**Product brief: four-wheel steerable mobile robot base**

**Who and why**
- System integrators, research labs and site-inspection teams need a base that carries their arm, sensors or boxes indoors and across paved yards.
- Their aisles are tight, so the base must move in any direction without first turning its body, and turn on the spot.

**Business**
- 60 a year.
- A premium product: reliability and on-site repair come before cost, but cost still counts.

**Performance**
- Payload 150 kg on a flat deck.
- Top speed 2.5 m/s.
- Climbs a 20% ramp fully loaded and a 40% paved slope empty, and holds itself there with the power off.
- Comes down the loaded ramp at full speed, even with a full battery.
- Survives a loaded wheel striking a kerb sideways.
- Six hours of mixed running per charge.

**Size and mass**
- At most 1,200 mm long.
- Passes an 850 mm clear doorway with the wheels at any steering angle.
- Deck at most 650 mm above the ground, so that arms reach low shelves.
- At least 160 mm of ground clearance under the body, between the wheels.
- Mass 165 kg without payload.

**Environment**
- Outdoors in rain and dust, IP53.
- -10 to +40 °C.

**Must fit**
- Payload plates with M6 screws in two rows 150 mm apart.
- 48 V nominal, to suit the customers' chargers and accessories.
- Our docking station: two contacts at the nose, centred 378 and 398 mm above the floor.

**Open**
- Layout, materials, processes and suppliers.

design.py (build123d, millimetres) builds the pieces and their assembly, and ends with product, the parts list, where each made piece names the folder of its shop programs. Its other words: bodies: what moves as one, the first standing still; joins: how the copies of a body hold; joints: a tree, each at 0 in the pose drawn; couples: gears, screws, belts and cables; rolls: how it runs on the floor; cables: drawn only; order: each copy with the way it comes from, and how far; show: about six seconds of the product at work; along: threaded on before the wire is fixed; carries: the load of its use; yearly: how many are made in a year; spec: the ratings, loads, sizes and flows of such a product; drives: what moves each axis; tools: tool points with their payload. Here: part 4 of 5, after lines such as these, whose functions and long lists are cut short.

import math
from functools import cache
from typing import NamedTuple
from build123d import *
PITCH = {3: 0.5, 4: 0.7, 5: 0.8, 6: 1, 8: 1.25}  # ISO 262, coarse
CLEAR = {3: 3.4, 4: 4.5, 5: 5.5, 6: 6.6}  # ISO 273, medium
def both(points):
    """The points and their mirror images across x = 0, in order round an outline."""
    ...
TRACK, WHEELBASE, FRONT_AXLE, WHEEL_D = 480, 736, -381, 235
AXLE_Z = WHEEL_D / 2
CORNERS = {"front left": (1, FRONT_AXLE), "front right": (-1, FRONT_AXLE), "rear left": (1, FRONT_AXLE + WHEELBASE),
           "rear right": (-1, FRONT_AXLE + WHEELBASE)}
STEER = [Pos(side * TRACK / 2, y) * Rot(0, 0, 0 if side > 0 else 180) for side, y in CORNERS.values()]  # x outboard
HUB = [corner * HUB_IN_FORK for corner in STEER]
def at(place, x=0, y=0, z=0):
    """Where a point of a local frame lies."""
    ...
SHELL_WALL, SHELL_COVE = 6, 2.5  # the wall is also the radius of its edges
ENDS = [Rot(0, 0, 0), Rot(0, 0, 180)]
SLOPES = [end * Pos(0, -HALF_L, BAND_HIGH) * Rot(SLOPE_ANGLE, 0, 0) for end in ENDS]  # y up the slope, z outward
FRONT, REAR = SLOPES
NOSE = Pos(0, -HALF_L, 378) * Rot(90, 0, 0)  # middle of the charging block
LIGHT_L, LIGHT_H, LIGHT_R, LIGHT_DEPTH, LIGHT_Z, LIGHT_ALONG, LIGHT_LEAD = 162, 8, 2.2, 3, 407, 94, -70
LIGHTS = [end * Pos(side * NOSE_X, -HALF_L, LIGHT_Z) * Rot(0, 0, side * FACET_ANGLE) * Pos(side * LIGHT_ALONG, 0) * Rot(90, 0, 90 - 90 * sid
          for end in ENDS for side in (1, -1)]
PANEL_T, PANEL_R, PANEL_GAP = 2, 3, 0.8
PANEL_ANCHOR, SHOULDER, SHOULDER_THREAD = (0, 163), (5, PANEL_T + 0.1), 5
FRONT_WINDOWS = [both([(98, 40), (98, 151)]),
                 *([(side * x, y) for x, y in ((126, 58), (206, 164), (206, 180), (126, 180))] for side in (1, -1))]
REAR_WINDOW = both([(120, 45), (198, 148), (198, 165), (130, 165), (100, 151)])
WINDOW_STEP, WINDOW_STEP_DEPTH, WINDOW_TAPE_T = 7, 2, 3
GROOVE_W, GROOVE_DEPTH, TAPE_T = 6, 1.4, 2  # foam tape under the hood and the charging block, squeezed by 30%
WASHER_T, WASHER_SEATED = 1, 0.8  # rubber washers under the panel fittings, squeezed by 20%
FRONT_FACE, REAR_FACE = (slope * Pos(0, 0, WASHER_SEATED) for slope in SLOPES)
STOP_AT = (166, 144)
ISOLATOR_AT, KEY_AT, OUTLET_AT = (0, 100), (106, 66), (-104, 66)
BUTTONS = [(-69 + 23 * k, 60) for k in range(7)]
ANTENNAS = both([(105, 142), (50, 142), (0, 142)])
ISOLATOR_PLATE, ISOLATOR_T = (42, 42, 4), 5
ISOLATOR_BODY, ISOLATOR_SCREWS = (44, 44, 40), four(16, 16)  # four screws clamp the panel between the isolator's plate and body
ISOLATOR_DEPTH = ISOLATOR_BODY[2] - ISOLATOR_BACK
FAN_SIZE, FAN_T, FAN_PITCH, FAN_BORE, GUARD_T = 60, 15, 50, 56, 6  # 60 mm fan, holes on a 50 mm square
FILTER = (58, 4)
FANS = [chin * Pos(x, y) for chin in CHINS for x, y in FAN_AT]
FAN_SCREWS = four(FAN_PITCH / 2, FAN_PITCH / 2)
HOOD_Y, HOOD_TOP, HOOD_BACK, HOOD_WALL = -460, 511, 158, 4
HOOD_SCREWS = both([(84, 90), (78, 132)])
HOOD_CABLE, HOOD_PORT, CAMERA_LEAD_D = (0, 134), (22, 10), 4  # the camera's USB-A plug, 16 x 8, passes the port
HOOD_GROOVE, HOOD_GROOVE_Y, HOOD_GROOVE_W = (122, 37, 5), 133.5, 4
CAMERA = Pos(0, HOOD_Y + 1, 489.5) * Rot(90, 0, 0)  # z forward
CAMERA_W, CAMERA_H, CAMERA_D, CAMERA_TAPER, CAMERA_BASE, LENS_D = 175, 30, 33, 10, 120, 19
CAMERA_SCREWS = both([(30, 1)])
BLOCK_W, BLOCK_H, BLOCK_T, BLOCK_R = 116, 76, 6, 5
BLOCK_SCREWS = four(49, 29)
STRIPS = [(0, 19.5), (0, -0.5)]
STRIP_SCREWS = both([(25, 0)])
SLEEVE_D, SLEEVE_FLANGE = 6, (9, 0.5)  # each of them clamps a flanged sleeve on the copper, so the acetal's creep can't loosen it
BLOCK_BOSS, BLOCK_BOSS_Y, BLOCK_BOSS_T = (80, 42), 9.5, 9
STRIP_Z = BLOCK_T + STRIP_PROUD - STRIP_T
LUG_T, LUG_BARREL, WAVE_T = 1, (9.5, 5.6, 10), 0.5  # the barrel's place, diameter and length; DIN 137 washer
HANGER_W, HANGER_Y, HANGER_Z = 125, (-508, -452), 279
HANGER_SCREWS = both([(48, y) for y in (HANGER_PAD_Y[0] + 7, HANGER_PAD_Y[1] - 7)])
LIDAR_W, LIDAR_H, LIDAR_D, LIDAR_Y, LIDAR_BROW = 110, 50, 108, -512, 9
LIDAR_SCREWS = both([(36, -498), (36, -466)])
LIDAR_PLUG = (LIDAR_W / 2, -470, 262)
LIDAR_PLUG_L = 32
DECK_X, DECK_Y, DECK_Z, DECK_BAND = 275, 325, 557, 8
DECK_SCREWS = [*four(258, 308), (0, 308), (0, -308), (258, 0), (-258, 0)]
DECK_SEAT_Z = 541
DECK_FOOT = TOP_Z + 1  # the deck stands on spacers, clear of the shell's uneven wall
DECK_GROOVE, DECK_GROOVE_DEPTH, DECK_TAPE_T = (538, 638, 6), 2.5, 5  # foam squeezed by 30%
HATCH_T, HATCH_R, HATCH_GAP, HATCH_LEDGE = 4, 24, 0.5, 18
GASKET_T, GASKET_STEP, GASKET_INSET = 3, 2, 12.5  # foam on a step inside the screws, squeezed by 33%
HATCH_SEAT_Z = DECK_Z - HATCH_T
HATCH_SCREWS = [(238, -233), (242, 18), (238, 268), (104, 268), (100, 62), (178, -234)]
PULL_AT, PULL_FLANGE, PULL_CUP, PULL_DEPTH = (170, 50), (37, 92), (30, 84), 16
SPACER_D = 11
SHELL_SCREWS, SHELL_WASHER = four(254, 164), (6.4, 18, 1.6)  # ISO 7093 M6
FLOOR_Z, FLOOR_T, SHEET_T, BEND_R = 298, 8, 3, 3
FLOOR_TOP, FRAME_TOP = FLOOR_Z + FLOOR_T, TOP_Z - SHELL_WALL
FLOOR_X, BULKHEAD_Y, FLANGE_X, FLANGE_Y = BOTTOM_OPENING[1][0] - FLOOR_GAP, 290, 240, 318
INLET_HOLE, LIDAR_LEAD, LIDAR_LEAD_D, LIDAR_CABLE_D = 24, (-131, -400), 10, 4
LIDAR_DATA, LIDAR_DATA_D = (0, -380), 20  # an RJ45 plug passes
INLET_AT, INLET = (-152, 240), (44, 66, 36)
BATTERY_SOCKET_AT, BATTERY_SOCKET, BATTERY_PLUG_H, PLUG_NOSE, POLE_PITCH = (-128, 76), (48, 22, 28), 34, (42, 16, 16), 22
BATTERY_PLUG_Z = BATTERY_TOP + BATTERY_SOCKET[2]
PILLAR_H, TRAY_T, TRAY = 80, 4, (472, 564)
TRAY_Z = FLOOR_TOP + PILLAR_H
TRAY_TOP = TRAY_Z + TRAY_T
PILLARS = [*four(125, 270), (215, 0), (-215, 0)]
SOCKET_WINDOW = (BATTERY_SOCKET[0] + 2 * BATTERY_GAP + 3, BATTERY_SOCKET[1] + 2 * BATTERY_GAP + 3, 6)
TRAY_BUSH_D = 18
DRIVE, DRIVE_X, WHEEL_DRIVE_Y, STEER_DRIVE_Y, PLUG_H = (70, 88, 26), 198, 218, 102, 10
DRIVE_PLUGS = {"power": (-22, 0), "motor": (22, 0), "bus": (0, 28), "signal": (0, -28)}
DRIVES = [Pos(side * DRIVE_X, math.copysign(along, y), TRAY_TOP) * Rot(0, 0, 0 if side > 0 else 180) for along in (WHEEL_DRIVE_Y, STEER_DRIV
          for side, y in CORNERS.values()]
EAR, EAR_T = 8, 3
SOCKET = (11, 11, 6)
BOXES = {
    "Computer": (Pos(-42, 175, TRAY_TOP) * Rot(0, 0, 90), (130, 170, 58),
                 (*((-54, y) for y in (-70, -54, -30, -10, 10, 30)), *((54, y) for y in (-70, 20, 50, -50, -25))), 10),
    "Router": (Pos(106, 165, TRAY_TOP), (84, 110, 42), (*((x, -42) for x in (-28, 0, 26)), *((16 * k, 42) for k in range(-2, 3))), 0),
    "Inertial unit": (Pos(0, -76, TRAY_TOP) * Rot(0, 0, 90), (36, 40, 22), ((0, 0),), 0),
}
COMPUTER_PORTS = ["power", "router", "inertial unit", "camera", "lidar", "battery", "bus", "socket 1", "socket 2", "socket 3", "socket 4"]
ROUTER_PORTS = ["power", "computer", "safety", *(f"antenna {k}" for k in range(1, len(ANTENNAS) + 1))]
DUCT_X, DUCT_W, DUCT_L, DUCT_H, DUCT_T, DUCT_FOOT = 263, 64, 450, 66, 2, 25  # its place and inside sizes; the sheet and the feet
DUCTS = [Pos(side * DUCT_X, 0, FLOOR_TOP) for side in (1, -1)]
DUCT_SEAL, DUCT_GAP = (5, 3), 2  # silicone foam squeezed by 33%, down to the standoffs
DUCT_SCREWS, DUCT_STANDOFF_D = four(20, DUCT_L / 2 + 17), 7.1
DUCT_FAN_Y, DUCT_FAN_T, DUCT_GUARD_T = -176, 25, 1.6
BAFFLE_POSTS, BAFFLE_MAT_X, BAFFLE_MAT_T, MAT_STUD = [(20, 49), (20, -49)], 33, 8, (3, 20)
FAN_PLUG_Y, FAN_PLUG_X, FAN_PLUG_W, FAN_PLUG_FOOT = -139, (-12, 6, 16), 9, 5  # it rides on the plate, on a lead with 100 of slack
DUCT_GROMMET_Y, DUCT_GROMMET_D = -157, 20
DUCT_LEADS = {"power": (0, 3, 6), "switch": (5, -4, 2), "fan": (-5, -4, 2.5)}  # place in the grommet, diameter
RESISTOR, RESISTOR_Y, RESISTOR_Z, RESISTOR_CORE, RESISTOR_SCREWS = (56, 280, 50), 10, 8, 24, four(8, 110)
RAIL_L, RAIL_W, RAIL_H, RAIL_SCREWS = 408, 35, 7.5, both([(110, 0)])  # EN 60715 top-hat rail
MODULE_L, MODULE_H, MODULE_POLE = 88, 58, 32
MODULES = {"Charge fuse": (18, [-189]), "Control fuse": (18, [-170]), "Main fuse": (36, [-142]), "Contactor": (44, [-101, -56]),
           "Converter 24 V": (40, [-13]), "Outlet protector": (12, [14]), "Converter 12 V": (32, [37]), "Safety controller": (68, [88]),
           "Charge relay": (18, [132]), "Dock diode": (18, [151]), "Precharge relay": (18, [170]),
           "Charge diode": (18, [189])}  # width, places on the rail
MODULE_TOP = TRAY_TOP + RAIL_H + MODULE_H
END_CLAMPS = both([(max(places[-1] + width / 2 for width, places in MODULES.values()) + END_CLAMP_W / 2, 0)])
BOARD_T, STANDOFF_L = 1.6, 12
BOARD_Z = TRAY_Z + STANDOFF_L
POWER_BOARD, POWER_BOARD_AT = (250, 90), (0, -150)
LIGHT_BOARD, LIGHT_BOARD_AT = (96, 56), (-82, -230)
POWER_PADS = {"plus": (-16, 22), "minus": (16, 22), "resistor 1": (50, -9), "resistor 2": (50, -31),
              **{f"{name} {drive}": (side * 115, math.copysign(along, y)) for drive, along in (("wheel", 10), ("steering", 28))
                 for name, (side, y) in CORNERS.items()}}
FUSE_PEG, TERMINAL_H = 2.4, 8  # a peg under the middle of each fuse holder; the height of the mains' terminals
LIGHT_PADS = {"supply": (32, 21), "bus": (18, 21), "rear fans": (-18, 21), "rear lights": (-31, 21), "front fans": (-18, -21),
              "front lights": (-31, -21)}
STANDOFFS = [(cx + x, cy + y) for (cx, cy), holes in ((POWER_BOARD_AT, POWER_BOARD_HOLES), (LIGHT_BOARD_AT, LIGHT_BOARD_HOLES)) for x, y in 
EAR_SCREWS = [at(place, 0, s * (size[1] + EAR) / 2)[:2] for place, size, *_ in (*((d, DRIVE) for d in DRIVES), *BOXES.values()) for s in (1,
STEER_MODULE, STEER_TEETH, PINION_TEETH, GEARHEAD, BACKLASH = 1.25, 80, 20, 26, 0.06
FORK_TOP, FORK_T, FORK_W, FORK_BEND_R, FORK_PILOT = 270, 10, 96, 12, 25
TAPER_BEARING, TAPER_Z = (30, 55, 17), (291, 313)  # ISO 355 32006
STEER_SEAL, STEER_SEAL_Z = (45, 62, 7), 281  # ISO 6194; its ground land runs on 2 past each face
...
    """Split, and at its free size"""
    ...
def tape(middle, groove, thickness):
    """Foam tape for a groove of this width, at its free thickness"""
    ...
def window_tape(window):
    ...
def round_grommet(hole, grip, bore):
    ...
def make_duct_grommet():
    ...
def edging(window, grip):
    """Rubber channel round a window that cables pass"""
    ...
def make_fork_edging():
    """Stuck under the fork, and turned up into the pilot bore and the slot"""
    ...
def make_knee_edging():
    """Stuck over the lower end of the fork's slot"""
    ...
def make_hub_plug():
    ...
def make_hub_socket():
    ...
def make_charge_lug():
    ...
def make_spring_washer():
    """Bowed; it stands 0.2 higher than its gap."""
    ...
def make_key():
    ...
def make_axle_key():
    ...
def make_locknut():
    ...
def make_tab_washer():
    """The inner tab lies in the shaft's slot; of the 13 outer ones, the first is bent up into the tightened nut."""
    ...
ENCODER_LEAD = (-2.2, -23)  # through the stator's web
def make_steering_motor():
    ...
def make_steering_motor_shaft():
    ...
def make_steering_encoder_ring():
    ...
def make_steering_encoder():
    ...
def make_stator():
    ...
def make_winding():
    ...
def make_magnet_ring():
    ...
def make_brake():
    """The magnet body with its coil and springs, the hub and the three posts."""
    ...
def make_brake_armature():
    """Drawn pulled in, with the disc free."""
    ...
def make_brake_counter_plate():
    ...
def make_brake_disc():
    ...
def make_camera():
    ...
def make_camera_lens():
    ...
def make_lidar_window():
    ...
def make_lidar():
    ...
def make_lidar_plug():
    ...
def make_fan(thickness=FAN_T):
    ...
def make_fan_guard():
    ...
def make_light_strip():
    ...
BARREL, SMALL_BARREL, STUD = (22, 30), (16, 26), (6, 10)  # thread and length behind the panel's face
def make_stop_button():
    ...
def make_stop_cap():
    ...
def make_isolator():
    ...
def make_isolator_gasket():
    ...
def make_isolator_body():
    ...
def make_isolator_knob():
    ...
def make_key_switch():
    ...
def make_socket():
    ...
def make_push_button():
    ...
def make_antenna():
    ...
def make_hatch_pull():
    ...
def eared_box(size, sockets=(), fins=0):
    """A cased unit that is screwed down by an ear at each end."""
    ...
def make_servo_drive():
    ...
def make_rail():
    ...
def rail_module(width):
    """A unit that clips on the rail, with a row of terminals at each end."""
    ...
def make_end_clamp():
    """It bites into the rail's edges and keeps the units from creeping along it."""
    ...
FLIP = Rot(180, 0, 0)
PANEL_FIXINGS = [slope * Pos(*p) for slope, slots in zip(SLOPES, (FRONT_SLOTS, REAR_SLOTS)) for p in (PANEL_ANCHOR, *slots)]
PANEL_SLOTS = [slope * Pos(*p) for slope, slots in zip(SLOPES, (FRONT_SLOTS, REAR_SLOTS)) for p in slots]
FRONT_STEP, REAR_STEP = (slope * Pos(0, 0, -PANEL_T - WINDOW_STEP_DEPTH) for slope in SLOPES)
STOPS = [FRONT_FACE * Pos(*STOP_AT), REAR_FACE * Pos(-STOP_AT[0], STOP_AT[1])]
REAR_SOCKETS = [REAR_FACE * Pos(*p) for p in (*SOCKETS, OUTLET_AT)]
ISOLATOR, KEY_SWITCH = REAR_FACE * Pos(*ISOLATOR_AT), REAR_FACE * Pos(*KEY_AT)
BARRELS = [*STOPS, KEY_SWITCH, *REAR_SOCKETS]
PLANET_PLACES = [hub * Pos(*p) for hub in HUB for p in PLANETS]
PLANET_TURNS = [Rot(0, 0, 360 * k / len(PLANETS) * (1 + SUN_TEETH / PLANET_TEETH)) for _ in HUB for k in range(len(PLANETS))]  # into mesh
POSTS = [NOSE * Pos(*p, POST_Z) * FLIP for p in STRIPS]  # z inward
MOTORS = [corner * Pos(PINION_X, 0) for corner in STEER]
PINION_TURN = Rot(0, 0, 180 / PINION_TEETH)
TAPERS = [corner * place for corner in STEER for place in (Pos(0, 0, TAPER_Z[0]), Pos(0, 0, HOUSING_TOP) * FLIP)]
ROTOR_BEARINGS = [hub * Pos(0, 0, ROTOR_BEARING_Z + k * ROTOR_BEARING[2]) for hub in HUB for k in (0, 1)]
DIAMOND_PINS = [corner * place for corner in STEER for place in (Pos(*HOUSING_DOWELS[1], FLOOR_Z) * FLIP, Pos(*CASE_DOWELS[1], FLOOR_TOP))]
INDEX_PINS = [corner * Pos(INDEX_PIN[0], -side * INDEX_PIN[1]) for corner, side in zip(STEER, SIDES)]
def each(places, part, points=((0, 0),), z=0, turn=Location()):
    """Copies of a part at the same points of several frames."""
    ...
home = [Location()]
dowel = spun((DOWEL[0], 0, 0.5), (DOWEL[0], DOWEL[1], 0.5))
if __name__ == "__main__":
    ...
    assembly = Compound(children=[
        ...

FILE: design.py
        *each(DUCTS, make_duct_grommet(), [(0, DUCT_GROMMET_Y)], DUCT_H),  # Duct grommet
        *each(DUCTS, screw("Duct screw"), DUCT_SCREWS, -FLOOR_T, FLIP),  # Duct screw

        *each(home, make_pillar(), PILLARS, FLOOR_TOP),  # Pillar
        Location() * make_tray(),  # Tray-1
        *each(home, screw("Tray screw"), PILLARS, TRAY_TOP),  # Tray screw
        Pos(*INLET_AT, TRAY_Z) * round_grommet(TRAY_BUSH_D, TRAY_T, TRAY_BUSH_D - 3),  # Tray grommet-1
        Pos(*BATTERY_SOCKET_AT, TRAY_Z) * edging(SOCKET_WINDOW, TRAY_T),  # Tray edging-1
        *each(DRIVES, make_servo_drive()),  # Servo drive
        BOXES["Computer"][0] * eared_box(*BOXES["Computer"][1:]),  # Computer-1
        BOXES["Router"][0] * eared_box(*BOXES["Router"][1:]),  # Router-1
        BOXES["Inertial unit"][0] * eared_box(*BOXES["Inertial unit"][1:]),  # Inertial unit-1
        *each(home, screw("Ear screw"), EAR_SCREWS, TRAY_TOP + EAR_T),  # Ear screw
        Pos(0, 0, TRAY_TOP) * make_rail(),  # Rail-1
        *each(home, screw("Rail screw"), RAIL_SCREWS, TRAY_TOP + 1),  # Rail screw
        *[Pos(x, 0, TRAY_TOP) * rail_module(MODULES["Main fuse"][0]) for x in MODULES["Main fuse"][1]],  # Main fuse
        *[Pos(x, 0, TRAY_TOP) * rail_module(MODULES["Contactor"][0]) for x in MODULES["Contactor"][1]],  # Contactor
        *[Pos(x, 0, TRAY_TOP) * rail_module(MODULES["Converter 24 V"][0]) for x in MODULES["Converter 24 V"][1]],  # Converter 24 V
        *[Pos(x, 0, TRAY_TOP) * rail_module(MODULES["Converter 12 V"][0]) for x in MODULES["Converter 12 V"][1]],  # Converter 12 V
        *[Pos(x, 0, TRAY_TOP) * rail_module(MODULES["Safety controller"][0]) for x in MODULES["Safety controller"][1]],  # Safety controller
        *[Pos(x, 0, TRAY_TOP) * rail_module(MODULES["Charge relay"][0]) for x in MODULES["Charge relay"][1]],  # Charge relay
        *[Pos(x, 0, TRAY_TOP) * rail_module(MODULES["Precharge relay"][0]) for x in MODULES["Precharge relay"][1]],  # Precharge relay
        *[Pos(x, 0, TRAY_TOP) * rail_module(MODULES["Control fuse"][0]) for x in MODULES["Control fuse"][1]],  # Control fuse
        *[Pos(x, 0, TRAY_TOP) * rail_module(MODULES["Charge fuse"][0]) for x in MODULES["Charge fuse"][1]],  # Charge fuse
        *[Pos(x, 0, TRAY_TOP) * rail_module(MODULES["Charge diode"][0]) for x in MODULES["Charge diode"][1]],  # Charge diode
        *[Pos(x, 0, TRAY_TOP) * rail_module(MODULES["Dock diode"][0]) for x in MODULES["Dock diode"][1]],  # Dock diode
        *[Pos(x, 0, TRAY_TOP) * rail_module(MODULES["Outlet protector"][0]) for x in MODULES["Outlet protector"][1]],  # Outlet protector
        *each(home, make_end_clamp(), END_CLAMPS, TRAY_TOP),  # End clamp
        *each(home, tube(3, 4.2, 0, STANDOFF_L), STANDOFFS, TRAY_Z),  # Standoff
        Pos(*POWER_BOARD_AT, BOARD_Z) * make_power_board(),  # Power board-1
        Pos(*LIGHT_BOARD_AT, BOARD_Z) * make_light_board(),  # Light board-1
        *each(home, screw("Board screw"), STANDOFFS, BOARD_Z + BOARD_T),  # Board screw

        *each(STEER, make_steering_housing()),  # Steering housing
        *each(TAPERS, make_bearing_cup()),  # Bearing cup
        *each(TAPERS, make_bearing_cone()),  # Bearing cone
        *each(STEER, lip_seal(*STEER_SEAL), z=STEER_SEAL_Z),  # Steering seal
        *each(STEER, make_steering_shaft()),  # Steering shaft
        *each(STEER, dowel, HOUSING_DOWELS[:1], FLOOR_Z - DOWEL[1] / 2),  # Housing dowel
        *each(DIAMOND_PINS, make_diamond_pin()),  # Diamond pin
        *each(STEER, screw("Housing screw"), HOUSING_SCREWS, HOUSING_SEAT_Z, FLIP),  # Housing screw
        *each(STEER, make_key(), [(TAPER_BEARING[0] / 2 - KEY_SEAT, 0)], KEY_Z),  # Key
        *each(STEER, make_steering_gear()),  # Steering gear
        *each(STEER, make_bearing_spacer()),  # Bearing spacer
        *each(STEER, make_tab_washer(), z=GEAR_TOP),  # Tab washer
        *each(STEER, make_locknut(), z=GEAR_TOP + TAB_WASHER[2]),  # Locknut
        *each(STEER, make_gear_case()),  # Gear case
        *each(STEER, dowel, CASE_DOWELS[:1], FLOOR_TOP - DOWEL[1] / 2),  # Case dowel
        *each(STEER, screw("Case screw"), CASE_SCREWS, FLOOR_Z, FLIP),  # Case screw
        *each(STEER, screw("Stop screw"), [(STOP_R, 0)], CASE_ROOF, FLIP),  # Stop screw
        *each(STEER, screw("Dog screw"), [(-STOP_R, 0)], GEAR_Z[1]),  # Dog screw
        *each(MOTORS, make_steering_motor()),  # Steering motor
        *each(MOTORS, make_steering_motor_shaft(), turn=PINION_TURN),  # Steering motor shaft
        *each(MOTORS, make_steering_pinion(), turn=PINION_TURN),  # Steering pinion
        *each(MOTORS, tube(4.3, 16, -1.5, 0), z=PINION_Z[0]),  # Pinion washer
        *each(MOTORS, screw("Pinion screw"), z=PINION_Z[0] - 1.5, turn=FLIP),  # Pinion screw
        *each(STEER, screw("Motor screw"), MOTOR_SCREWS, CASE_TOP + MOTOR_FLANGE[1]),  # Motor screw
        *each(STEER, make_steering_encoder()),  # Steering encoder
        *each(STEER, make_steering_encoder_ring()),  # Steering encoder ring
        *each(STEER, spun((3, -4, 0.35), (3, 0)), [(SHAFT_OUTSIDE[-1][0] / 2 + 4, 0)], SET_SCREW_Z, Rot(0, 90, 0)),  # Set screw
        *each(STEER, lead_bush(SHAFT_BORE), z=SHAFT_BUSH_Z),  # Shaft bush
        *each(STEER, screw("Encoder screw"), ENCODER_SCREWS, TOWER_TOP + ENCODER_H),  # Encoder screw

        *each(STEER, make_fork()),  # Fork
        *each(STEER, make_fork_gusset(), [(0, s * (FORK_W + GUSSET_T) / 2) for s in (1, -1)]),  # Fork gusset
        *each(STEER, dowel, [SHAFT_DOWEL], FORK_TOP - DOWEL[1] / 2),  # Fork dowel
        *each(STEER, screw("Fork screw"), SHAFT_SCREWS, FORK_UNDER, FLIP),  # Fork screw
        *each(INDEX_PINS, screw("Index pin"), z=INDEX_PIN_Z),  # Index pin
        *each(INDEX_PINS, nut(6, 10, 5.2), z=FORK_TOP),  # Index nut
        *each(STEER, make_cable_cover()),  # Cable cover
        *each(STEER, make_hub_plug(), [(CHANNEL_X, 0)]),  # Hub plug
        *each(STEER, make_hub_socket(), [(CHANNEL_X, 0)]),  # Hub socket
        *each(STEER, make_fork_edging()),  # Fork edging
        *each(STEER, make_knee_edging()),  # Knee edging
        *each(STEER, make_lead_guard()),  # Lead guard
        *each(STEER, screw("Guard screw"), LEAD_GUARD_SCREWS, LEAD_GUARD[-1][1], FLIP),  # Guard screw
        *[c * Pos(LEG_X - COVER_FOOT, y, z) * Rot(0, -90, 0) * screw("Cover screw") for c in STEER for y, z in COVER_SCREWS],  # Cover screw

        *each(HUB, make_axle()),  # Axle
        *each(HUB, dowel, [AXLE_DOWEL], AXLE_FACE - DOWEL[1] / 2),  # Axle dowel
        *each(HUB, lead_bush(AXLE_BORE), z=AXLE_FACE + 4, turn=Rot(0, 0, 180)),  # Axle bush
        *each(HUB, screw("Axle screw"), AXLE_SCREWS, AXLE_FACE - FORK_T, FLIP),  # Axle screw
        *each(HUB, make_inner_cover()),  # Inner cover
        *each(HUB, lip_seal(*HUB_SEAL), z=HUB_SEAL_Z),  # Hub seal
        *each(HUB, inner_ring(WHEEL_BEARING), z=WHEEL_BEARING_Z),  # Wheel bearing inner
        *each(HUB, outer_ring(WHEEL_BEARING), z=WHEEL_BEARING_Z),  # Wheel bearing outer
        *each(HUB, make_bore_circlip(), z=BRAKE_Z),  # Bore circlip
        *each(HUB, make_o_ring(), z=-sum(ORING_GROOVE) / 2),  # Inner O-ring
        *each(HUB, make_axle_key()),  # Axle key
        *each(HUB, make_brake()),  # Brake
        *each(HUB, make_brake_armature()),  # Brake armature
        *each(HUB, make_brake_counter_plate()),  # Brake counter plate
        *each(HUB, make_brake_disc()),  # Brake disc
        *each(HUB, make_stator()),  # Stator
        *each(HUB, make_winding()),  # Winding
        *each(HUB, circlip(*CIRCLIP), z=STATOR_Z[1]),  # Circlip
        *each(HUB, tube(35, 54, STATOR_Z[1], ROTOR_HUB_Z - 1)),  # Wheel encoder
        *each(HUB, tube(BELL_SEAT, POLE_RING_D, ROTOR_HUB_Z, ROTOR_FLANGE_Z)),  # Wheel encoder ring
        *each(HUB, make_rotor_hub()),  # Rotor hub
        *each(HUB, make_sun_gear()),  # Sun gear
        *each(ROTOR_BEARINGS, inner_ring(ROTOR_BEARING)),  # Rotor bearing inner
        *each(ROTOR_BEARINGS, outer_ring(ROTOR_BEARING)),  # Rotor bearing outer
        *each(HUB, circlip(*ROTOR_CIRCLIP), z=ROTOR_SEAT_Z + CIRCLIP_GROOVE - ROTOR_CIRCLIP[2]),  # Rotor circlip
        *each(HUB, make_rotor_bell()),  # Rotor bell
        *each(HUB, screw("Bell screw"), BELL_SCREWS, BELL_WEB[1]),  # Bell screw
        *each(HUB, make_magnet_ring()),  # Magnet ring
        *each(HUB, make_planet_carrier()),  # Planet carrier
        *each(HUB, make_spring_washer(), z=CARRIER_TOP),  # Spring washer
        *each(PLANET_PLACES, make_planet_pin()),  # Planet pin
        *each(PLANET_PLACES, inner_ring(PLANET_BEARING), z=PLANET_BEARING_Z),  # Planet bearing inner
        *each(PLANET_PLACES, outer_ring(PLANET_BEARING), z=PLANET_BEARING_Z),  # Planet bearing outer
        *each([place * turn for place, turn in zip(PLANET_PLACES, PLANET_TURNS)], make_planet_gear()),  # Planet gear
        *each(HUB, make_rim()),  # Rim
        *each(HUB, make_grease_wall()),  # Grease wall
        *each(HUB, lip_seal(*GREASE_SEAL), z=GREASE_SEAL_Z),  # Grease seal
        *each([Pos(hub.position) for hub in HUB], make_tyre(), turn=Rot(0, 90, 0) * Rot(0, 0, TYRE_TURN)),  # Tyre
        *each(HUB, screw("Inner rim screw"), RIM_SCREWS, -RIM_Z - DISC_T, FLIP),  # Inner rim screw
        *each(HUB, make_end_cover()),  # End cover
        *each(HUB, make_ring_gear()),  # Ring gear
        *each(HUB, inner_ring(END_BEARING), z=END_BEARING_Z),  # End bearing inner
        *each(HUB, outer_ring(END_BEARING), z=END_BEARING_Z),  # End bearing outer
        *each(HUB, make_o_ring(), z=sum(ORING_GROOVE) / 2),  # Outer O-ring
        *each(HUB, make_hub_disc(), z=RIM_Z),  # Hub disc
        *each(HUB, screw("Outer rim screw"), RIM_SCREWS, RIM_Z + DISC_T),  # Outer rim screw
        *each(HUB, screw("Disc screw"), DISC_SCREWS, RIM_Z + DISC_T),  # Disc screw

        Location() * make_shell(),  # Shell-1
        *each(home, tube(CLEAR[6], SPACER_D, FRAME_TOP, DECK_FOOT), SHELL_SCREWS),  # Shell spacer
        *each(home, tube(*SHELL_WASHER[:2], 0, SHELL_WASHER[2]), SHELL_SCREWS, DECK_FOOT),  # Shell washer
        *each(home, screw("Shell screw"), SHELL_SCREWS, DECK_FOOT + SHELL_WASHER[2]),  # Shell screw
        *each(LIGHTS, make_light_strip()),  # Light strip
        *each(FANS, make_fan(), z=-SHELL_WALL),  # Fan
        *each(FANS, tube(0, FILTER[0], 0, FILTER[1])),  # Fan filter
        *each(FANS, make_fan_guard()),  # Fan guard
        *each(FANS, screw("Fan screw"), FAN_SCREWS, GUARD_T),  # Fan screw
        *each(FANS, nut(4, 7, 5), FAN_SCREWS, -SHELL_WALL - FAN_T, FLIP),  # Fan nut
        NOSE * make_charging_block(),  # Charging block-1
        NOSE * Pos(0, 0, GROOVE_DEPTH - TAPE_T) * tape(round_boss(GROOVE_W / 2), GROOVE_W, TAPE_T),  # Block gasket-1
        *each([NOSE], make_charging_strip(), STRIPS, STRIP_Z),  # Charging strip
        *each([NOSE * Pos(*p) for p in STRIPS], make_strip_sleeve(), STRIP_SCREWS, -BLOCK_BOSS_T),  # Strip sleeve
        *each([NOSE * Pos(*p) for p in STRIPS], screw("Strip screw"), STRIP_SCREWS, -BLOCK_BOSS_T - SLEEVE_FLANGE[1], FLIP),  # Strip screw
        *each(POSTS, make_charge_lug()),  # Charge lug
        *each(POSTS, tube(5.3, 10, 0, WAVE_T), z=LUG_T),  # Lug washer
        *each(POSTS, screw("Lug screw"), z=LUG_T + WAVE_T),  # Lug screw
        *each([NOSE], tube(4, 5, -SHELL_WALL, 0), BLOCK_SCREWS),  # Block insert
        *each([NOSE], screw("Block screw"), BLOCK_SCREWS, BLOCK_T - BLOCK_SINKS[0].depth),  # Block screw
        Location() * make_lidar_hanger(),  # Lidar hanger-1

        *each(home, tube(4, 5, -8, 0), HANGER_SCREWS, FLOOR_Z),  # Hanger insert
        *each(home, screw("Hanger screw"), HANGER_SCREWS, FLOOR_TOP),  # Hanger screw
        *each(home, tube(4, 5, -8, 0), LIDAR_SCREWS, HANGER_Z, FLIP),  # Lidar insert
        Location() * make_lidar(),  # Lidar-1
        Location() * make_lidar_window(),  # Lidar window-1
        Pos(*LIDAR_PLUG) * Rot(0, 90, 0) * make_lidar_plug(),  # Lidar plug-1
        *each(home, screw("Lidar screw"), LIDAR_SCREWS, HANGER_Z - 23, FLIP),  # Lidar screw

        REAR_STEP * window_tape(REAR_WINDOW),  # Panel gasket-1
        FRONT_STEP * window_tape(FRONT_WINDOWS[0]),  # Middle gasket-1
        *[FRONT_STEP * turn * window_tape(FRONT_WINDOWS[1]) for turn in (Location(), Pos(0, 0, WINDOW_TAPE_T) * Rot(0, 180, 0))],  # Side gasket
        FRONT * make_front_panel(),  # Front panel-1
        REAR * make_rear_panel(),  # Rear panel-1
        *each(PANEL_FIXINGS, tube(4, 5, -4, 0), z=-PANEL_T),  # Panel insert
        *each(SLOPES, screw("Panel screw"), [PANEL_ANCHOR]),  # Panel screw
        *each(PANEL_SLOTS, make_shoulder_screw(), z=SHOULDER[1] - PANEL_T),  # Shoulder screw
        Location() * make_camera_hood(),  # Camera hood-1
        FRONT * Pos(0, 0, GROOVE_DEPTH - TAPE_T) * tape(rounded(HOOD_GROOVE, HOOD_GROOVE_Y), HOOD_GROOVE_W, TAPE_T),  # Hood gasket-1
        CAMERA * make_hood_bush(),  # Hood bush-1
        *each([FRONT], tube(3, 4, -4, 0), HOOD_SCREWS, turn=FLIP),  # Hood insert
        *each([FRONT], screw("Hood screw"), HOOD_SCREWS, -PANEL_T, FLIP),  # Hood screw
        CAMERA * make_camera(),  # Camera-1
        *each([CAMERA], make_camera_lens(), both([(CAMERA_BASE / 2, 0)])),  # Camera lens
        *each([CAMERA], screw("Camera screw"), CAMERA_SCREWS, -CAMERA_D - HOOD_WALL, FLIP),  # Camera screw
        *each(STOPS, make_stop_button()),  # Stop button
        *each(STOPS, make_stop_cap()),  # Stop cap
        ISOLATOR * make_isolator(),  # Isolator-1
        ISOLATOR * make_isolator_knob(),  # Isolator knob-1
        ISOLATOR * make_isolator_body(),  # Isolator body-1
        REAR * Pos(*ISOLATOR_AT) * make_isolator_gasket(),  # Isolator gasket-1
        *each([ISOLATOR], screw("Isolator screw"), ISOLATOR_SCREWS, ISOLATOR_T),  # Isolator screw
        KEY_SWITCH * make_key_switch(),  # Key switch-1
        *each(REAR_SOCKETS, make_socket()),  # Socket
        *each(BARRELS, tube(BARREL[0], 25, 0, WASHER_T), z=-WASHER_SEATED),  # Panel washer
        *each(BARRELS, nut(BARREL[0], 26, 4), z=-PANEL_T - WASHER_SEATED, turn=FLIP),  # Panel nut
        *each([REAR_FACE], make_push_button(), BUTTONS),  # Push button
        *each([REAR], tube(SMALL_BARREL[0], 18, 0, WASHER_T), BUTTONS),  # Button washer
        *each([REAR], nut(SMALL_BARREL[0], 19, 3), BUTTONS, -PANEL_T, FLIP),  # Button nut
        *each([REAR_FACE], make_antenna(), ANTENNAS),  # Antenna
        *each([REAR], tube(STUD[0], 12, 0, WASHER_T), ANTENNAS),  # Antenna washer
        *each([REAR], nut(STUD[0], 10, 3.2), ANTENNAS, -PANEL_T, FLIP),  # Antenna nut

        *each(home, tube(CLEAR[6], SPACER_D, FRAME_TOP, DECK_FOOT), DECK_SCREWS),  # Deck spacer
        Location() * make_deck(),  # Deck-1
        Pos(0, 0, DECK_FOOT + DECK_GROOVE_DEPTH - DECK_TAPE_T) * tape(rounded(DECK_GROOVE), GROOVE_W, DECK_TAPE_T),  # Deck gasket-1
        *each(home, screw("Deck screw"), DECK_SCREWS, DECK_SEAT_Z),  # Deck screw
        *[Pos(0, 0, HATCH_SEAT_Z - GASKET_STEP) * turn * make_hatch_gasket() for turn in (Location(), Pos(0, 0, GASKET_T) * Rot(0, 180, 0))],  # Hatch gasket
        Pos(0, 0, DECK_Z - HATCH_T) * make_left_hatch(),  # Left hatch-1
        Pos(0, 0, DECK_Z - HATCH_T) * make_right_hatch(),  # Right hatch-1
        *[Pos(side * PULL_AT[0], PULL_AT[1], DECK_Z) * end * make_hatch_pull() for side, end in zip((1, -1), ENDS)],  # Hatch pull
        *each(home, screw("Hatch screw"), both(HATCH_SCREWS), DECK_Z),  # Hatch screw
    ])


# Rails
#   48 V, 66 A rated, 144 A peak for 3 s (four corners of 14.5 and 34 A, and the control rail): battery plug > 100 A main fuse > isolator > two
#     contactors in series > power board > a fuse for each drive: 25 A and 2 x 4 mm2 to a wheel drive, 7.5 A and 2 x 1 mm2 to a steering drive.
#     16 mm2 mains. The precharge relay fills the bus (9 mF) through 22 ohm, past the second contactor, for 1 s before that closes.
#   48 V charge, 15 A on 2.5 mm2, ending at 56 V: docking strips > dock diode > charge relay, or inlet > charge diode; both > 20 A charge fuse >
#     main fuse. The diodes keep the strips and the inlet dead, even behind a welded relay; the inlet can charge a flat or switched-off robot.
#     The relay is closed only while the dock diode's contact reports the dock's voltage, and the battery's shunt confirms the current.
#   48 V control, 8 A on 1.5 mm2: isolator > 16 A control fuse > both converters. Nothing exceeds 60 V, and no rail is tied to the chassis.
#     All returns meet at the power board's minus stud.
#   24 V, 10 A, from the first converter: safety controller, contactor coils, wheel brakes, duct fans and light board (fans, light strips), 4.3 A
#     in all; and the rear outlet, through a 4 A electronic fuse that lets no more than 5 A pass, even into a short.
#   12 V, 10 A, from the second converter: computer, router, lidar. The camera and the inertial unit take 5 V from the computer's USB.
# Loads
#   Hub motor (12 A, 28 A peak), its brake, thermistor and encoder: servo drives 1 to 4, which derate from 120 C in the winding. Five loose,
#     torsion-rated leads each (three phases of 2.5 mm2; brake and thermistor; encoder) twist over a free loop of 330 between the drive's plug and
#     the shaft's bush, and part at a plug under the cable cover.
#   Steering motor (2.5 A, 6 A peak) and absolute encoder: servo drives 5 to 8, a motor cable and an encoder cable each.
#   Stop buttons, key switch, push buttons, the resistors' thermal switches, the dock diode's contact, the inlet's switch and the battery's warning
#     contact: inputs of the safety controller, the stops in two channels. Its outputs hold the contactors, both relays, the drives' safe torque
#     off, the brake supply and the duct fans. With a plug in the inlet, or its lead broken, the drives stay off and the brakes shut.
#   Battery monitor: state of charge, current, cell voltages and temperatures go to the computer on a CAN bus of their own, and it sends the robot
#     to its dock at 20%. The warning contact opens 10 s before the pack cuts out on a weak or hot cell, and the robot stops under control.
#   Computer: CAN to the eight drives and the light board; Ethernet to the lidar, router and safety controller; the rear sockets. Router: five
#     antennas. Each CAN bus has 120 ohm at both ends: in the computer's two ports, in the battery, and switched in at the chain's last drive only.
#   Fans (in at the front, out at the rear) and light strips: outputs of the light board.
#   Safety controller: reads the wheels' speeds and the steering angles on the drives' CAN bus, and stops the base above its limits.
#   Braking resistors: the chopper on the power board, each through a 25 A fuse. It switches them in turn at 10.5 kHz, from nothing at 56.8 V to
#     fully on at 57.7 V, between the end of charge and the pack's limit of 58.4 V; its capacitors are rated 21.6 A rms, for a ripple of 15.2 at
#     most. Together the resistors take 3.3 kW (29 A each), a stop at peak torque from full speed, and 1.3 kW steadily (18 A rms each), a loaded
#     descent of 25% at full speed. The 60 C switch starts the duct's fan; if the 200 C switch opens, the robot stops on its brakes.
RED, BLACK, GREY, ORANGE = "red plastic", "black rubber", "grey plastic", "orange plastic"
YELLOW, VIOLET, BLUE = "yellow plastic", "#6a3d9a plastic", "blue plastic"
CABLE_BEND, LOOP_BEND, LOOP_Z, MAINS_D = 3.4, 11, 470, 8  # bends are in diameters


def route(d, points, body="frame", bend=CABLE_BEND):
    """Points and directions along straight runs whose corners are bent at so many diameters."""
    line = [Vector(p) for p in points]
    runs = [(b - a).normalized() for a, b in zip(line, line[1:])]
    stations = [(line[0], runs[0])]
    for corner, before, after in zip(line[1:], runs, runs[1:]):
        half = math.radians(before.get_angle(after)) / 2
        if half > 0.01:
            reach, radius = bend * d * math.tan(half), bend * d
            middle = corner + (after - before).normalized() * radius * (1 / math.cos(half) - 1)
            stations += [(corner - before * reach, before), *[(middle, (before + after).normalized())] * (half > 0.4),
                         (corner + after * reach, after)]
    stations.append((line[-1], runs[-1]))
    kept = [s for s, following in zip(stations, stations[1:]) if s is stations[0] or (following[0] - s[0]).length > 1.5] + stations[-1:]
    return [[body, [round(v, 2) for v in point], [round(v, 3) for v in heading]] for point, heading in kept]


def cable(d, finish, *points, body="frame"):
    return {"d": d, "finish": finish, "through": route(d, points, body)}


def over(point, z):
    return point[0], point[1], z


def arch(d, finish, start, end, z):
    """From one upright terminal to another, at the height z."""
    return cable(d, finish, start, over(start, z), over(end, z), end)


def pole(name, end, shift=0, number=0):
    """A terminal of a rail module: end is -1 in front and 1 behind."""
    return MODULES[name][1][number] + shift, end * MODULE_POLE, MODULE_TOP


def port(name, socket=None):
    place, size, sockets, _ = BOXES[name]
    number = (COMPUTER_PORTS if name == "Computer" else ROUTER_PORTS).index(socket) if socket else 0
    return at(place, *sockets[number], size[2] + SOCKET[2])


def plug(number, name, shift=0):
    x, y = DRIVE_PLUGS[name]
    return at(DRIVES[number], x + shift * (x == 0), y + shift * (x != 0), DRIVE[2] + PLUG_H)


def pad(name, shift=0):
    (x, y), (cx, cy) = (POWER_PADS[name], POWER_BOARD_AT) if name in POWER_PADS else (LIGHT_PADS[name], LIGHT_BOARD_AT)
    return cx + x + shift, cy + y, BOARD_Z + BOARD_T + TERMINAL_H * (name in ("plus", "minus"))


def from_rear(d, finish, place, depth, end, z, x):
    """From a fitting of the rear panel, through the bulkhead's window at x, to a terminal on the tray."""
    turn = at(place, z=-depth - 3 * d)
    return cable(d, finish, at(place, z=-depth), turn, (x, min(turn[1] - 7 * d, 372), turn[2]), (x, 312, min(z, 488)), (x, 270, min(z, 488)),
                 over(end, z), end)


HUB_LEADS = [  # in the bundle's order: colour, and the way from the axle's slot in the hub's frame
    (ORANGE, [(2.2, -3, -19), (2.2, -STATOR_CORE / 2, -19)]),
    (ORANGE, [(2.2, -2, -22.5), (2.2, -STATOR_CORE / 2, -22.5)]),
    (YELLOW, [(-2.2, 0, -19.5), (-2.2, -18, -19.5), (-2.2, -25, STATOR_Z[0])]),
    (ORANGE, [(2.2, 2, -15.5), (2.2, -STATOR_CORE / 2, -15.5)]),
    (BLUE, [(-2.2, 3, -15.5), (*ENCODER_LEAD, -15.5), (*ENCODER_LEAD, STATOR_Z[1])]),
]


def hub_leads(k, name):
    """Each lead from its drive to the socket on the fork's leg, and from the plug into the hub."""
    (side, y), corner, hub, fork = CORNERS[name], STEER[k], HUB[k], f"{name} fork"
    drive, level, leads = plug(k, "motor"), FORK_UNDER - LEAD_GUARD_ROOM + LEAD_D / 2, []
    knee = (LEG_X + KNEE - FORK_TOP) + (CHANNEL_X - LEG_X) + 2  # x less z along the cover's slope
    for n, ((u, v), (colour, inside)) in enumerate(zip(BUNDLE, HUB_LEADS)):
        lane, start, axis = (n - 2) * LEAD_D, (drive[0] + side * u, drive[1] - side * v, drive[2]), at(corner, u, v)
        top = LOOP_Z + math.copysign(1, y) * side * v
        loop = route(LEAD_D, [start, over(start, top), over(axis, top), over(axis, top - LOOP_BEND * LEAD_D - 4)], bend=LOOP_BEND)
        down = [(u, v, SHAFT_BUSH_Z + BUSH_L + 10), (u, v, level), (-18, lane, level), (FORK_SLOT[0] - 2, lane, level),
                (knee + level + 4, lane, level + 4), (CHANNEL_X, lane, CHANNEL_X - knee),
                (CHANNEL_X + u, v, COUPLER_Z[2] + 10), (CHANNEL_X + u, v, COUPLER_Z[2])]
        tail = [at(corner, CHANNEL_X + u, v, COUPLER_Z[0]), at(corner, CHANNEL_X + u, v, AXLE_Z + u), at(hub, -u, v, BRAKE_Z)]
        leads += [{"d": LEAD_D, "finish": colour, "through": loop + route(LEAD_D, [at(corner, *point) for point in down], fork)},
                  cable(LEAD_D, colour, *tail, *(at(hub, *point) for point in inside), body=fork)]
    return leads


def corner_cables(k, name):
    side, y = CORNERS[name]
    end = math.copysign(1, y)
    encoder, signal = (side * (TRACK / 2 - 8), y - end * (ENCODER_D / 2 - 1.1), TOWER_TOP + ENCODER_H / 2), plug(k + 4, "signal", 9)
    riser = (encoder[0], end * (BULKHEAD_Y + 18))
    return [
        *hub_leads(k, name),
        arch(5, ORANGE, plug(k + 4, "motor"), at(MOTORS[k], 15, 0, MOTOR_TOP), 486),
        cable(3, BLUE, encoder, over(riser, encoder[2]), over(riser, 444), (encoder[0], end * 170, 444), over(signal, 444), signal),
        arch(7, GREY, pad(f"{name} wheel"), plug(k, "power"), 478),
        arch(5, GREY, pad(f"{name} steering"), plug(k + 4, "power"), 470),
    ]


def resistor_cables(k):
    """From the resistor's cool end, and from the fan's plug by a slack loop over the fan, up through the duct's grommet."""
    ends = {"power": (pad(f"resistor {k + 1}"), 492), "switch": (pole("Safety controller", -1, -4 + 6 * k), 512),
            "fan": (pole("Safety controller", 1, -5 + 5 * k), 506)}
    low, turn = FAN_PLUG_W / 2 - FLOOR_T, DUCT_FAN_Y - FAN_SIZE / 2 - 6
    own = [(FAN_PLUG_X[0], FAN_PLUG_Y, low), (-23, FAN_PLUG_Y, low), (-23, FAN_PLUG_Y, 9), (-23, DUCT_FAN_Y + FAN_SIZE / 2, 15)]
    loop = [(FAN_PLUG_X[2], FAN_PLUG_Y, low), (26, FAN_PLUG_Y, low), (26, FAN_PLUG_Y, 30), (26, turn, 30)]
    leads = [cable(DUCT_LEADS["fan"][2], BLACK, *(at(DUCTS[k], *point) for point in own))]
    for name, colour, level in (("power", GREY, 38), ("switch", YELLOW, 46), ("fan", BLACK, 50)):
        (x, y, d), (end, z) = DUCT_LEADS[name], ends[name]
        foot = at(DUCTS[k], x, DUCT_GROMMET_Y + y, level)
        start = [*loop, (x, turn, level)] if name == "fan" else [(x, RESISTOR_Y - RESISTOR[1] / 2, level)]
        leads.append(cable(d, colour, *(at(DUCTS[k], *point) for point in start), foot, over(foot, z), over(end, z), end))
    return leads


def end_cables(k, name):
    """Leads of the two fans and two light strips at one end; each pair meets inside the shell and goes on as one."""
    end, leads = ENDS[k], []
    for kind, places, start, depth, join, lane in (("fans", FANS, 0, SHELL_WALL + FAN_T, (-50, -420, 412), 0),
                                                   ("lights", LIGHTS, LIGHT_LEAD, LIGHT_DEPTH, (-70, -420, 418), 4)):
        for place in places[2 * k:2 * k + 2]:
            leads.append(cable(2.5, BLACK, at(place, start, 0, -depth), at(place, start, 0, -depth - 26), at(end, join[0], join[1] - 25, join[2]),
                               at(end, *join)))
        target, inside = pad(f"{name} {kind}"), at(end, join[0], -275, join[2] + 12)
        climb = [over(inside, 520 + lane), over(target, 520 + lane)] if k else [over(target, inside[2])]
        leads.append(cable(3, BLACK, at(end, *join), at(end, join[0], -330, inside[2]), inside, *climb, target))
    return leads


BATTERY_PLUS, BATTERY_MINUS = ((BATTERY_SOCKET_AT[0] + s * POLE_PITCH / 2, BATTERY_SOCKET_AT[1], BATTERY_PLUG_Z + BATTERY_PLUG_H) for s in (-1, 1))
BATTERY_DATA, BATTERY_WARNING = ((BATTERY_SOCKET_AT[0], BATTERY_SOCKET_AT[1] + y, BATTERY_PLUG_Z + BATTERY_PLUG_H) for y in (6, -6))
DRIVE_CHAIN = [2, 6, 4, 0, 1, 5, 7, 3]
PLUG_END = (LIDAR_PLUG[0] + LIDAR_PLUG_L, *LIDAR_PLUG[1:])
CABLES = [
    *(lead for k, name in enumerate(CORNERS) for lead in corner_cables(k, name)),
    arch(MAINS_D, RED, BATTERY_PLUS, pole("Main fuse", -1), 490),
    from_rear(MAINS_D, RED, ISOLATOR * Pos(10, 10), ISOLATOR_DEPTH, pole("Main fuse", 1, 8), 506, -22),
    from_rear(MAINS_D, RED, ISOLATOR * Pos(-10, 10), ISOLATOR_DEPTH, pole("Contactor", 1), 498, -10),
    arch(MAINS_D, RED, pole("Contactor", -1), pole("Contactor", 1, number=1), 486),
    arch(MAINS_D, RED, pole("Contactor", -1, number=1), pad("plus"), 490),
    arch(MAINS_D, BLACK, BATTERY_MINUS, pad("minus"), 514),
    arch(3, VIOLET, BATTERY_DATA, port("Computer", "battery"), 480),
    arch(3, YELLOW, BATTERY_WARNING, pole("Safety controller", 1, -31), 481),
    *(lead for k in (0, 1) for lead in resistor_cables(k)),
    arch(3, RED, pole("Contactor", 1, 14), pole("Control fuse", 1), 470),
    arch(3, RED, pole("Control fuse", -1), pole("Converter 24 V", 1, -12), 474),
    *(arch(3, RED, pole("Contactor", end, -14, 1), pole("Precharge relay", end, -4), 503) for end in (1, -1)),
    *(arch(2, YELLOW, pole("Safety controller", -1, shift), pole(relay, -1, 5 * (relay != "Charge relay")), z)
      for relay, shift, z in (("Charge relay", 28, 468), ("Precharge relay", 10, 472))),
    arch(3, BLACK, pad("minus", 6), pole("Converter 24 V", 1), 476),
    arch(4, GREY, pole("Converter 24 V", 1, 12), pole("Converter 12 V", 1), 472),
    arch(3, GREY, pole("Converter 24 V", -1, 14), pole("Safety controller", -1, -28), 470),
    arch(3, GREY, pole("Converter 24 V", -1, -14), pad("supply"), 468),
    arch(4, GREY, pole("Converter 12 V", -1, -10), port("Computer", "power"), 486),
    arch(3, GREY, pole("Converter 12 V", -1, 10), port("Router", "power"), 482),
    *(arch(3, YELLOW, pole("Safety controller", -1, -18 + 8 * k), pole("Contactor", -1, 14, k), 500 - 4 * k) for k in (0, 1)),
    arch(3, YELLOW, pole("Safety controller", 1, 30), plug(DRIVE_CHAIN[0], "signal", -9), 470),
    *(arch(3, YELLOW, plug(a, "signal"), plug(b, "signal", -9), 467) for a, b in zip(DRIVE_CHAIN, DRIVE_CHAIN[1:])),
    arch(3, VIOLET, port("Computer", "bus"), plug(DRIVE_CHAIN[0], "bus", -7), 474),
    *(arch(3, VIOLET, plug(a, "bus", 7), plug(b, "bus", -7), 471) for a, b in zip(DRIVE_CHAIN, DRIVE_CHAIN[1:])),
    arch(3, VIOLET, plug(1, "bus"), pad("bus"), 446),
    arch(3, VIOLET, plug(4, "bus"), pole("Safety controller", -1, 24), 478),
    arch(3, GREY, port("Inertial unit"), port("Computer", "inertial unit"), 504),
    arch(4, BLUE, port("Computer", "router"), port("Router", "computer"), 470),
    arch(4, BLUE, port("Router", "safety"), pole("Safety controller", 1, 18), 474),
    cable(CAMERA_LEAD_D, BLACK, at(CAMERA, z=-CAMERA_D), at(CAMERA, z=-CAMERA_D - 19), at(FRONT, *HOOD_CABLE, -30), (0, -340, 462), (0, -270, 490),
          (-20, 60, 516), over(port("Computer", "camera"), 516), port("Computer", "camera")),
    cable(4, YELLOW, at(STOPS[0], z=-BARREL[1]), at(STOPS[0], z=-BARREL[1] - 14), (STOP_AT[0], -270, 464),
          over(pole("Safety controller", -1, 20), 494), pole("Safety controller", -1, 20)),
    cable(4, YELLOW, at(STOPS[1], z=-BARREL[1]), at(STOPS[1], z=-BARREL[1] - 14), (STOP_AT[0], 270, 464), over(pole("Safety controller", 1, 6), 494),
          pole("Safety controller", 1, 6)),
    from_rear(3, YELLOW, KEY_SWITCH, BARREL[1], pole("Safety controller", 1, -26), 478, -86),
    from_rear(4, GREY, REAR_FACE * Pos(*BUTTONS[1]), SMALL_BARREL[1], pole("Safety controller", 1, -12), 484, 40),
    *(cable(2, GREY, *(at(REAR_FACE, x, a[1], -SMALL_BARREL[1] - z) for x, z in ((a[0] + 3, 0), (a[0] + 3, 9), (b[0] - 3, 9), (b[0] - 3, 0))))
      for a, b in zip(BUTTONS, BUTTONS[1:])),
    *(from_rear(4, BLACK, place, BARREL[1], port("Computer", name), 470, x)
      for place, name, x in zip(REAR_SOCKETS, COMPUTER_PORTS[-4:], (-62, -74, 82, 28))),
    arch(3, GREY, pole("Converter 24 V", -1), pole("Outlet protector", -1), 478),
    from_rear(4, GREY, REAR_SOCKETS[4], BARREL[1], pole("Outlet protector", 1), 510, 90),
    *(from_rear(2.5, BLACK, REAR_FACE * Pos(*p), STUD[1], port("Router", f"antenna {k}"), 460 + k, x)
      for k, (p, x) in enumerate(zip(ANTENNAS, (-92, -40, 8, 56, 94)), 1)),
    *(lead for k, name in enumerate(("front", "rear")) for lead in end_cables(k, name)),
    *(cable(4, colour, at(post, LUG_BARREL[0], 0, LUG_BARREL[2]), at(post, LUG_BARREL[0], 0, 60), (x, -330, 450), (x, -270, 450),
            over(pole("Dock diode", -1, shift), 486), pole("Dock diode", -1, shift))
      for post, colour, x, shift in zip(POSTS, (RED, BLACK), (24, 36), (-4, 4))),
    *(arch(4, colour, pole("Dock diode", 1, shift), pole("Charge relay", -1, shift), z) for colour, shift, z in ((RED, -4, 476), (BLACK, 4, 482))),
    arch(2, YELLOW, pole("Dock diode", 1), pole("Safety controller", 1, 24), 468),
    arch(6, GREY, (INLET_AT[0] - 2, INLET_AT[1], FLOOR_Z), pole("Charge diode", -1), 518),
    arch(3, YELLOW, (INLET_AT[0] + 4, INLET_AT[1], FLOOR_Z), pole("Safety controller", 1, -19), 508),
    *(arch(4, colour, pole("Charge diode", 1, shift), pole("Charge relay", 1, shift), z) for colour, shift, z in ((RED, -4, 472), (BLACK, 4, 478))),
    arch(4, RED, pole("Charge relay", 1, -4), pole("Charge fuse", -1), 522),
    arch(4, RED, pole("Charge fuse", 1), pole("Main fuse", 1, -4), 474),
    arch(4, BLACK, pole("Charge relay", 1, 4), pad("minus", -6), 492),
    cable(LIDAR_CABLE_D, BLACK, PLUG_END, (PLUG_END[0] + 16, *PLUG_END[1:]), (PLUG_END[0] + 16, PLUG_END[1] + 10, 234), (70, -440, 234),
          (60, LIDAR_DATA[1], 240), (*LIDAR_DATA, 250), (*LIDAR_DATA, 424), (-12, -330, 440), (-12, -260, 440), (-12, -220, 502),
          over(port("Computer", "lidar"), 502), port("Computer", "lidar")),
    cable(LIDAR_CABLE_D, BLACK, (-LIDAR_W / 2, -440, 262), (-LIDAR_W / 2 - 10, -440, 262), (*LIDAR_LEAD, 284), (*LIDAR_LEAD, 424), (-88, -330, 440),
          (-88, -270, 440),
          over(pole("Converter 12 V", -1), 494), pole("Converter 12 V", -1)),
]


# ================================================================ product
def ids(name, *numbers):
    return [f"{name}-{n}" for n in numbers]


def first(name, count):
    return ids(name, *range(1, count + 1))


def of(k, name, per=1):
    """The copies of a piece that belong to corner k."""
    return ids(name, *range(k * per + 1, (k + 1) * per + 1))


def one(k, name):
    return f"{name}-{k + 1}"


def put(copies, side=None, travel=40, **more):
    return {"put": [copies] if isinstance(copies, str) else copies, **({"from": list(side), "travel": travel} if side else {}), **more}


def built(name, steps, side=None, travel=40, **more):
    """A group that is built aside and then put in."""
    return [{"group": name, "steps": steps}, put(f"@{name}", side, travel, **more)]


def back(direction):
    return tuple(-v + 0 for v in direction)


def made(name, material, finish, **more):
    return {name: {"folder": name.lower().replace(" ", "_"), "material": material, "finish": finish, **more}}


def bought(name, what, finish, material, grams, *threads):
    return {name: {"bought": what, "finish": finish, "material": material, "grams": grams, **({"threads": list(threads)} if threads else {})}}


def thread(male, d, pitch, start, end):
    return {"male": male, "d": d, "pitch": pitch, "from": list(start), "to": list(end)}


def tapped(d, points, z0, z1):
    return [thread(False, d, PITCH[d], (x, y, z0), (x, y, z1)) for x, y in points]


def barrel(size):
    return thread(True, size[0], 1, (0, 0, 0), (0, 0, -size[1]))


STEEL, STRUCTURAL, GEAR_STEEL = "mild steel S235", "structural steel S355", "case-hardening steel 16MnCr5"
ALLOY, STAINLESS = "alloy steel 42CrMo4", "stainless steel 420"  # both bought quenched and tempered
ALUMINIUM, SHEET_ALUMINIUM = "aluminium 6061-T6", "aluminium 5052-H32"
CHASSIS_BLACK, DECK_GREY, FORK_RED, PRINT_GREY = "#16181d paint", "#474a55 paint", "#e5261f paint", "#4b4f5b plastic"
GEARMOTOR = f"brushless gear motor 48 V 100 W with planetary gearhead {GEARHEAD}:1"
HUB_STATOR = "frameless outer-rotor motor stator 97 x 28, 48 V 500 W, with thermistor"
BRAKE, RING_ENCODER, TAPER = "spring-applied brake 24 V 12 W 16 Nm", "absolute hollow-shaft encoder 58 x 25, 5 V", "tapered roller bearing 32006"
CAMERA_UNIT, LIDAR_UNIT = "stereo camera 120 mm base, USB 5 V 2 W", "solid-state lidar 12 V 15 W"
STOP_UNIT, ISOLATOR_UNIT = "emergency stop switch 22 mm, two contacts 24 V", "battery isolator switch 48 V 150 A"
INLET_UNIT = "charge connector 48 V 50 A with plug-detect switch and tethered sealing cap"
COUPLER_UNIT = "sealed keyed motor connector, 3 x 30 A and 12 signal pins"
FAN_PLUG_UNIT = "sealed keyed two-pole connector 24 V 3 A with snap-in foot"
# The screws are bought with a dry nylon patch (DIN 267-28), which locks the short ones and seals those that pass a gasket; the dowels go in with
# retaining compound
PATCHES = {"Resistor screw": "high-temperature locking patch for 230 C"}  # the braking resistors run too hot for nylon

STANDARD = {
    **{name: f"{standard} M{d}x{length} with {PATCHES.get(name, 'nylon locking patch')}" for name, (standard, d, length) in SCREWS.items()},
    **dict.fromkeys(("Housing dowel", "Case dowel", "Fork dowel", "Axle dowel"), f"ISO2338 {DOWEL[0]}x{DOWEL[1]}"),
    **{f"{name} bearing {part}": f"BEARING {number}" for name, number in (("Wheel", 6005), ("End", 6202), ("Rotor", 6804), ("Planet", 608))
       for part in ("inner", "outer")},
    **dict.fromkeys(("Inner O-ring", "Outer O-ring"), f"ORING {ORING[0]}x{ORING[1]}"),
    "Clinch nut": "CLINCH M6", "Standoff": f"STANDOFF M3x{STANDOFF_L}", "Index nut": "ISO4032 M6", "Fan nut": "ISO10511 M4",
    "Duct standoff": f"STANDOFF M4x{DUCT_GAP + DUCT_T}", "Mat stud": f"STUD M{MAT_STUD[0]}x{MAT_STUD[1]}",
    "Set screw": "ISO4026 M3x4", "Lug washer": "DIN137 M5", "Antenna nut": "ISO4035 M6",
    "Panel insert": "INSERT M4x4", "Block insert": "INSERT M4x6", "Hanger insert": "INSERT M4x8", "Lidar insert": "INSERT M4x8",
    "Hood insert": "INSERT M3x4",
}
BRIGHT = {**{f"{name} screw": "stainless steel" for name in ("Panel", "Block", "Deck", "Hatch", "Cover", "Guard", "Inner rim", "Outer rim", "Disc",
                                                             "Isolator", "Resistor", "Duct", "Duct fan", "Baffle")},
          "Mat stud": "stainless steel", "Index pin": "stainless steel", "Index nut": "stainless steel",
          "Fork screw": "zinc steel", "Axle screw": "zinc steel"}  # class 10.9
RUBBER = {  # what it is, grams
    "Data grommet": ("split grommet 20 x 8", 4), "Blind grommet": ("oval membrane grommet 27 x 15", 3),
    "Floor grommet": ("split grommet 10 x 8", 1), "Tray grommet": ("open grommet 18 x 4", 1),
    "Middle edging": ("edge trim for 3 mm sheet, 0.58 m", 10), "Side edging": ("edge trim for 3 mm sheet, 0.4 m", 7),
    "Tray edging": ("edge trim for 4 mm sheet, 0.2 m", 3),
    "Fork edging": ("self-adhesive edge strip 16 x 1, 0.05 m", 1), "Knee edging": ("self-adhesive edge strip 16 x 1, 0.012 m", 0.2),
    "Shaft bush": ("split five-hole sealing insert for a 16 mm bore", 3), "Axle bush": ("split five-hole sealing insert for a 14 mm bore", 2),
    "Hood bush": ("split cable sealing insert for a 22 x 10 slot", 1),
    "Panel washer": ("sealing washer 22 x 25 x 1", 0.2), "Button washer": ("sealing washer 16 x 18 x 1", 0.1),
    "Antenna washer": ("sealing washer 6 x 12 x 1", 0.1), "Isolator gasket": ("flat gasket 42 x 42 x 1 for the isolator", 1.5),
    "Floor seal": ("self-adhesive lip seal 8 x 12 for gaps of 3 to 10, 2.9 m", 80),
}
FOAM = {
    "Belly seal": ("sealing tape 12 x 5, 1.8 m", 16), "Deck gasket": ("sealing tape 5 x 5, 2.4 m", 9),
    "Panel gasket": ("sealing tape 5 x 3, 10 kPa, 0.96 m", 2.2), "Middle gasket": ("sealing tape 5 x 3, 10 kPa, 0.63 m", 1.4),
    "Side gasket": ("sealing tape 5 x 3, 10 kPa, 0.35 m", 0.8),
    "Block gasket": ("sealing tape 5 x 2, 0.26 m", 0.4), "Hood gasket": ("sealing tape 3 x 2, 0.31 m", 0.3), "Battery pad": ("pad 40 x 36 x 6", 1.3),
}
PIECES = {
    **made("Shell", "PA6", "#0e0f12 paint"),
    **made("Front panel", SHEET_ALUMINIUM, "aluminium"),
    **made("Rear panel", SHEET_ALUMINIUM, "aluminium"),
    **made("Camera hood", "ASA", PRINT_GREY),
    **made("Lidar hanger", "ASA", PRINT_GREY),
    **made("Charging block", "acetal (POM)", "#2e323b plastic"),
    **made("Charging strip", "copper", "copper"),
    **made("Deck", ALUMINIUM, DECK_GREY),
    **made("Left hatch", SHEET_ALUMINIUM, DECK_GREY),
    **made("Right hatch", SHEET_ALUMINIUM, DECK_GREY),
    **{k: v for name in ("Floor plate", "Side wall", "Bulkhead", "Rib") for k, v in made(name, STRUCTURAL, CHASSIS_BLACK).items()},
    **{k: v for name in ("Belly pan", "Left belly side", "Right belly side", "Battery stop") for k, v in made(name, STEEL, CHASSIS_BLACK).items()},
    **made("Skid plate", "acetal (POM)", "black plastic"),
    **made("Battery strap", STEEL, "zinc steel"),
    **made("Battery mat", "rubber EPDM", "black rubber"),
    **made("Hatch gasket", "foam", "black rubber"),
    **made("Tray", SHEET_ALUMINIUM, "aluminium"),
    **made("Duct roof", SHEET_ALUMINIUM, "aluminium"),
    **made("Duct side", SHEET_ALUMINIUM, "aluminium"),
    **made("Power board", "FR4", "green plastic"),
    **made("Light board", "FR4", "green plastic"),
    **made("Steering housing", ALUMINIUM, "aluminium"),
    **made("Steering shaft", STAINLESS, "stainless steel",
           threads=[thread(True, *SHAFT_THREAD[:2], (0, 0, SHAFT_THREAD[2]), (0, 0, SHAFT_THREAD[3]))]),
    **made("Bearing spacer", ALLOY, "steel"),
    **made("Steering gear", GEAR_STEEL, "steel"),
    **made("Steering pinion", GEAR_STEEL, "steel"),
    **made("Gear case", ALUMINIUM, "aluminium"),
    **made("Fork", STRUCTURAL, FORK_RED),
    **made("Fork gusset", STRUCTURAL, FORK_RED),
    **made("Cable cover", "ASA", "#1b1c20 plastic"),
    **made("Lead guard", "ASA", "#1b1c20 plastic"),
    **made("Axle", ALLOY, "zinc steel"),
    **{k: v for name in ("Inner cover", "End cover", "Rim", "Grease wall") for k, v in made(name, ALUMINIUM, "aluminium").items()},
    **made("Hub disc", SHEET_ALUMINIUM, "aluminium"),
    **made("Sun gear", GEAR_STEEL, "steel"),
    **made("Planet gear", GEAR_STEEL, "steel"),
    **made("Ring gear", ALLOY, "steel"),
    **made("Planet pin", ALLOY, "steel"),
    **made("Planet carrier", ALLOY, "steel"),
    **made("Rotor bell", "steel C45", "steel"),
    **made("Rotor hub", STEEL, "steel"),
    **made("Baffle", SHEET_ALUMINIUM, CHASSIS_BLACK),
    **made("Fan plate", SHEET_ALUMINIUM, CHASSIS_BLACK),
    **{name: {"bought": what, **({"finish": BRIGHT[name]} if name in BRIGHT else {})} for name, what in STANDARD.items()},
    **bought("Tyre", "solid tyre 235 x 142 with chevron tread", "#34363b rubber", "rubber NR", 3400),
    **bought("Pillar", "hexagon pillar M6 x 80", "zinc steel", "steel", 50, thread(True, 6, 1, (0, 0, 0), (0, 0, -FLOOR_T)),
             *tapped(6, [(0, 0)], PILLAR_H, PILLAR_H - 12)),
    **bought("Deck spacer", "spacer sleeve 11 x 6.6 x 7", "stainless steel", "stainless steel", 3),
    **bought("Shell spacer", "spacer sleeve 11 x 6.6 x 7", "stainless steel", "stainless steel", 3),
    **bought("Belly spacer", "spacer sleeve 11 x 6.6 x 3.5", "stainless steel", "stainless steel", 2),
    **bought("Shoulder screw", "button head shoulder screw M4 x 5, shoulder 5 x 2.1", "stainless steel", "stainless steel", 1.2,
             thread(True, 4, PITCH[4], (0, 0, -SHOULDER[1]), (0, 0, -SHOULDER[1] - SHOULDER_THREAD))),
    **bought("Strip sleeve", "flanged spacer sleeve 6 x 4.5 x 4.5, flange 9 x 0.5", "brass", "brass", 0.7),
    **bought("Diamond pin", "shouldered diamond locating pin, head 4.96 x 6 with lands of 1, shank 3 p6 x 6", "steel", "steel", 0.9),
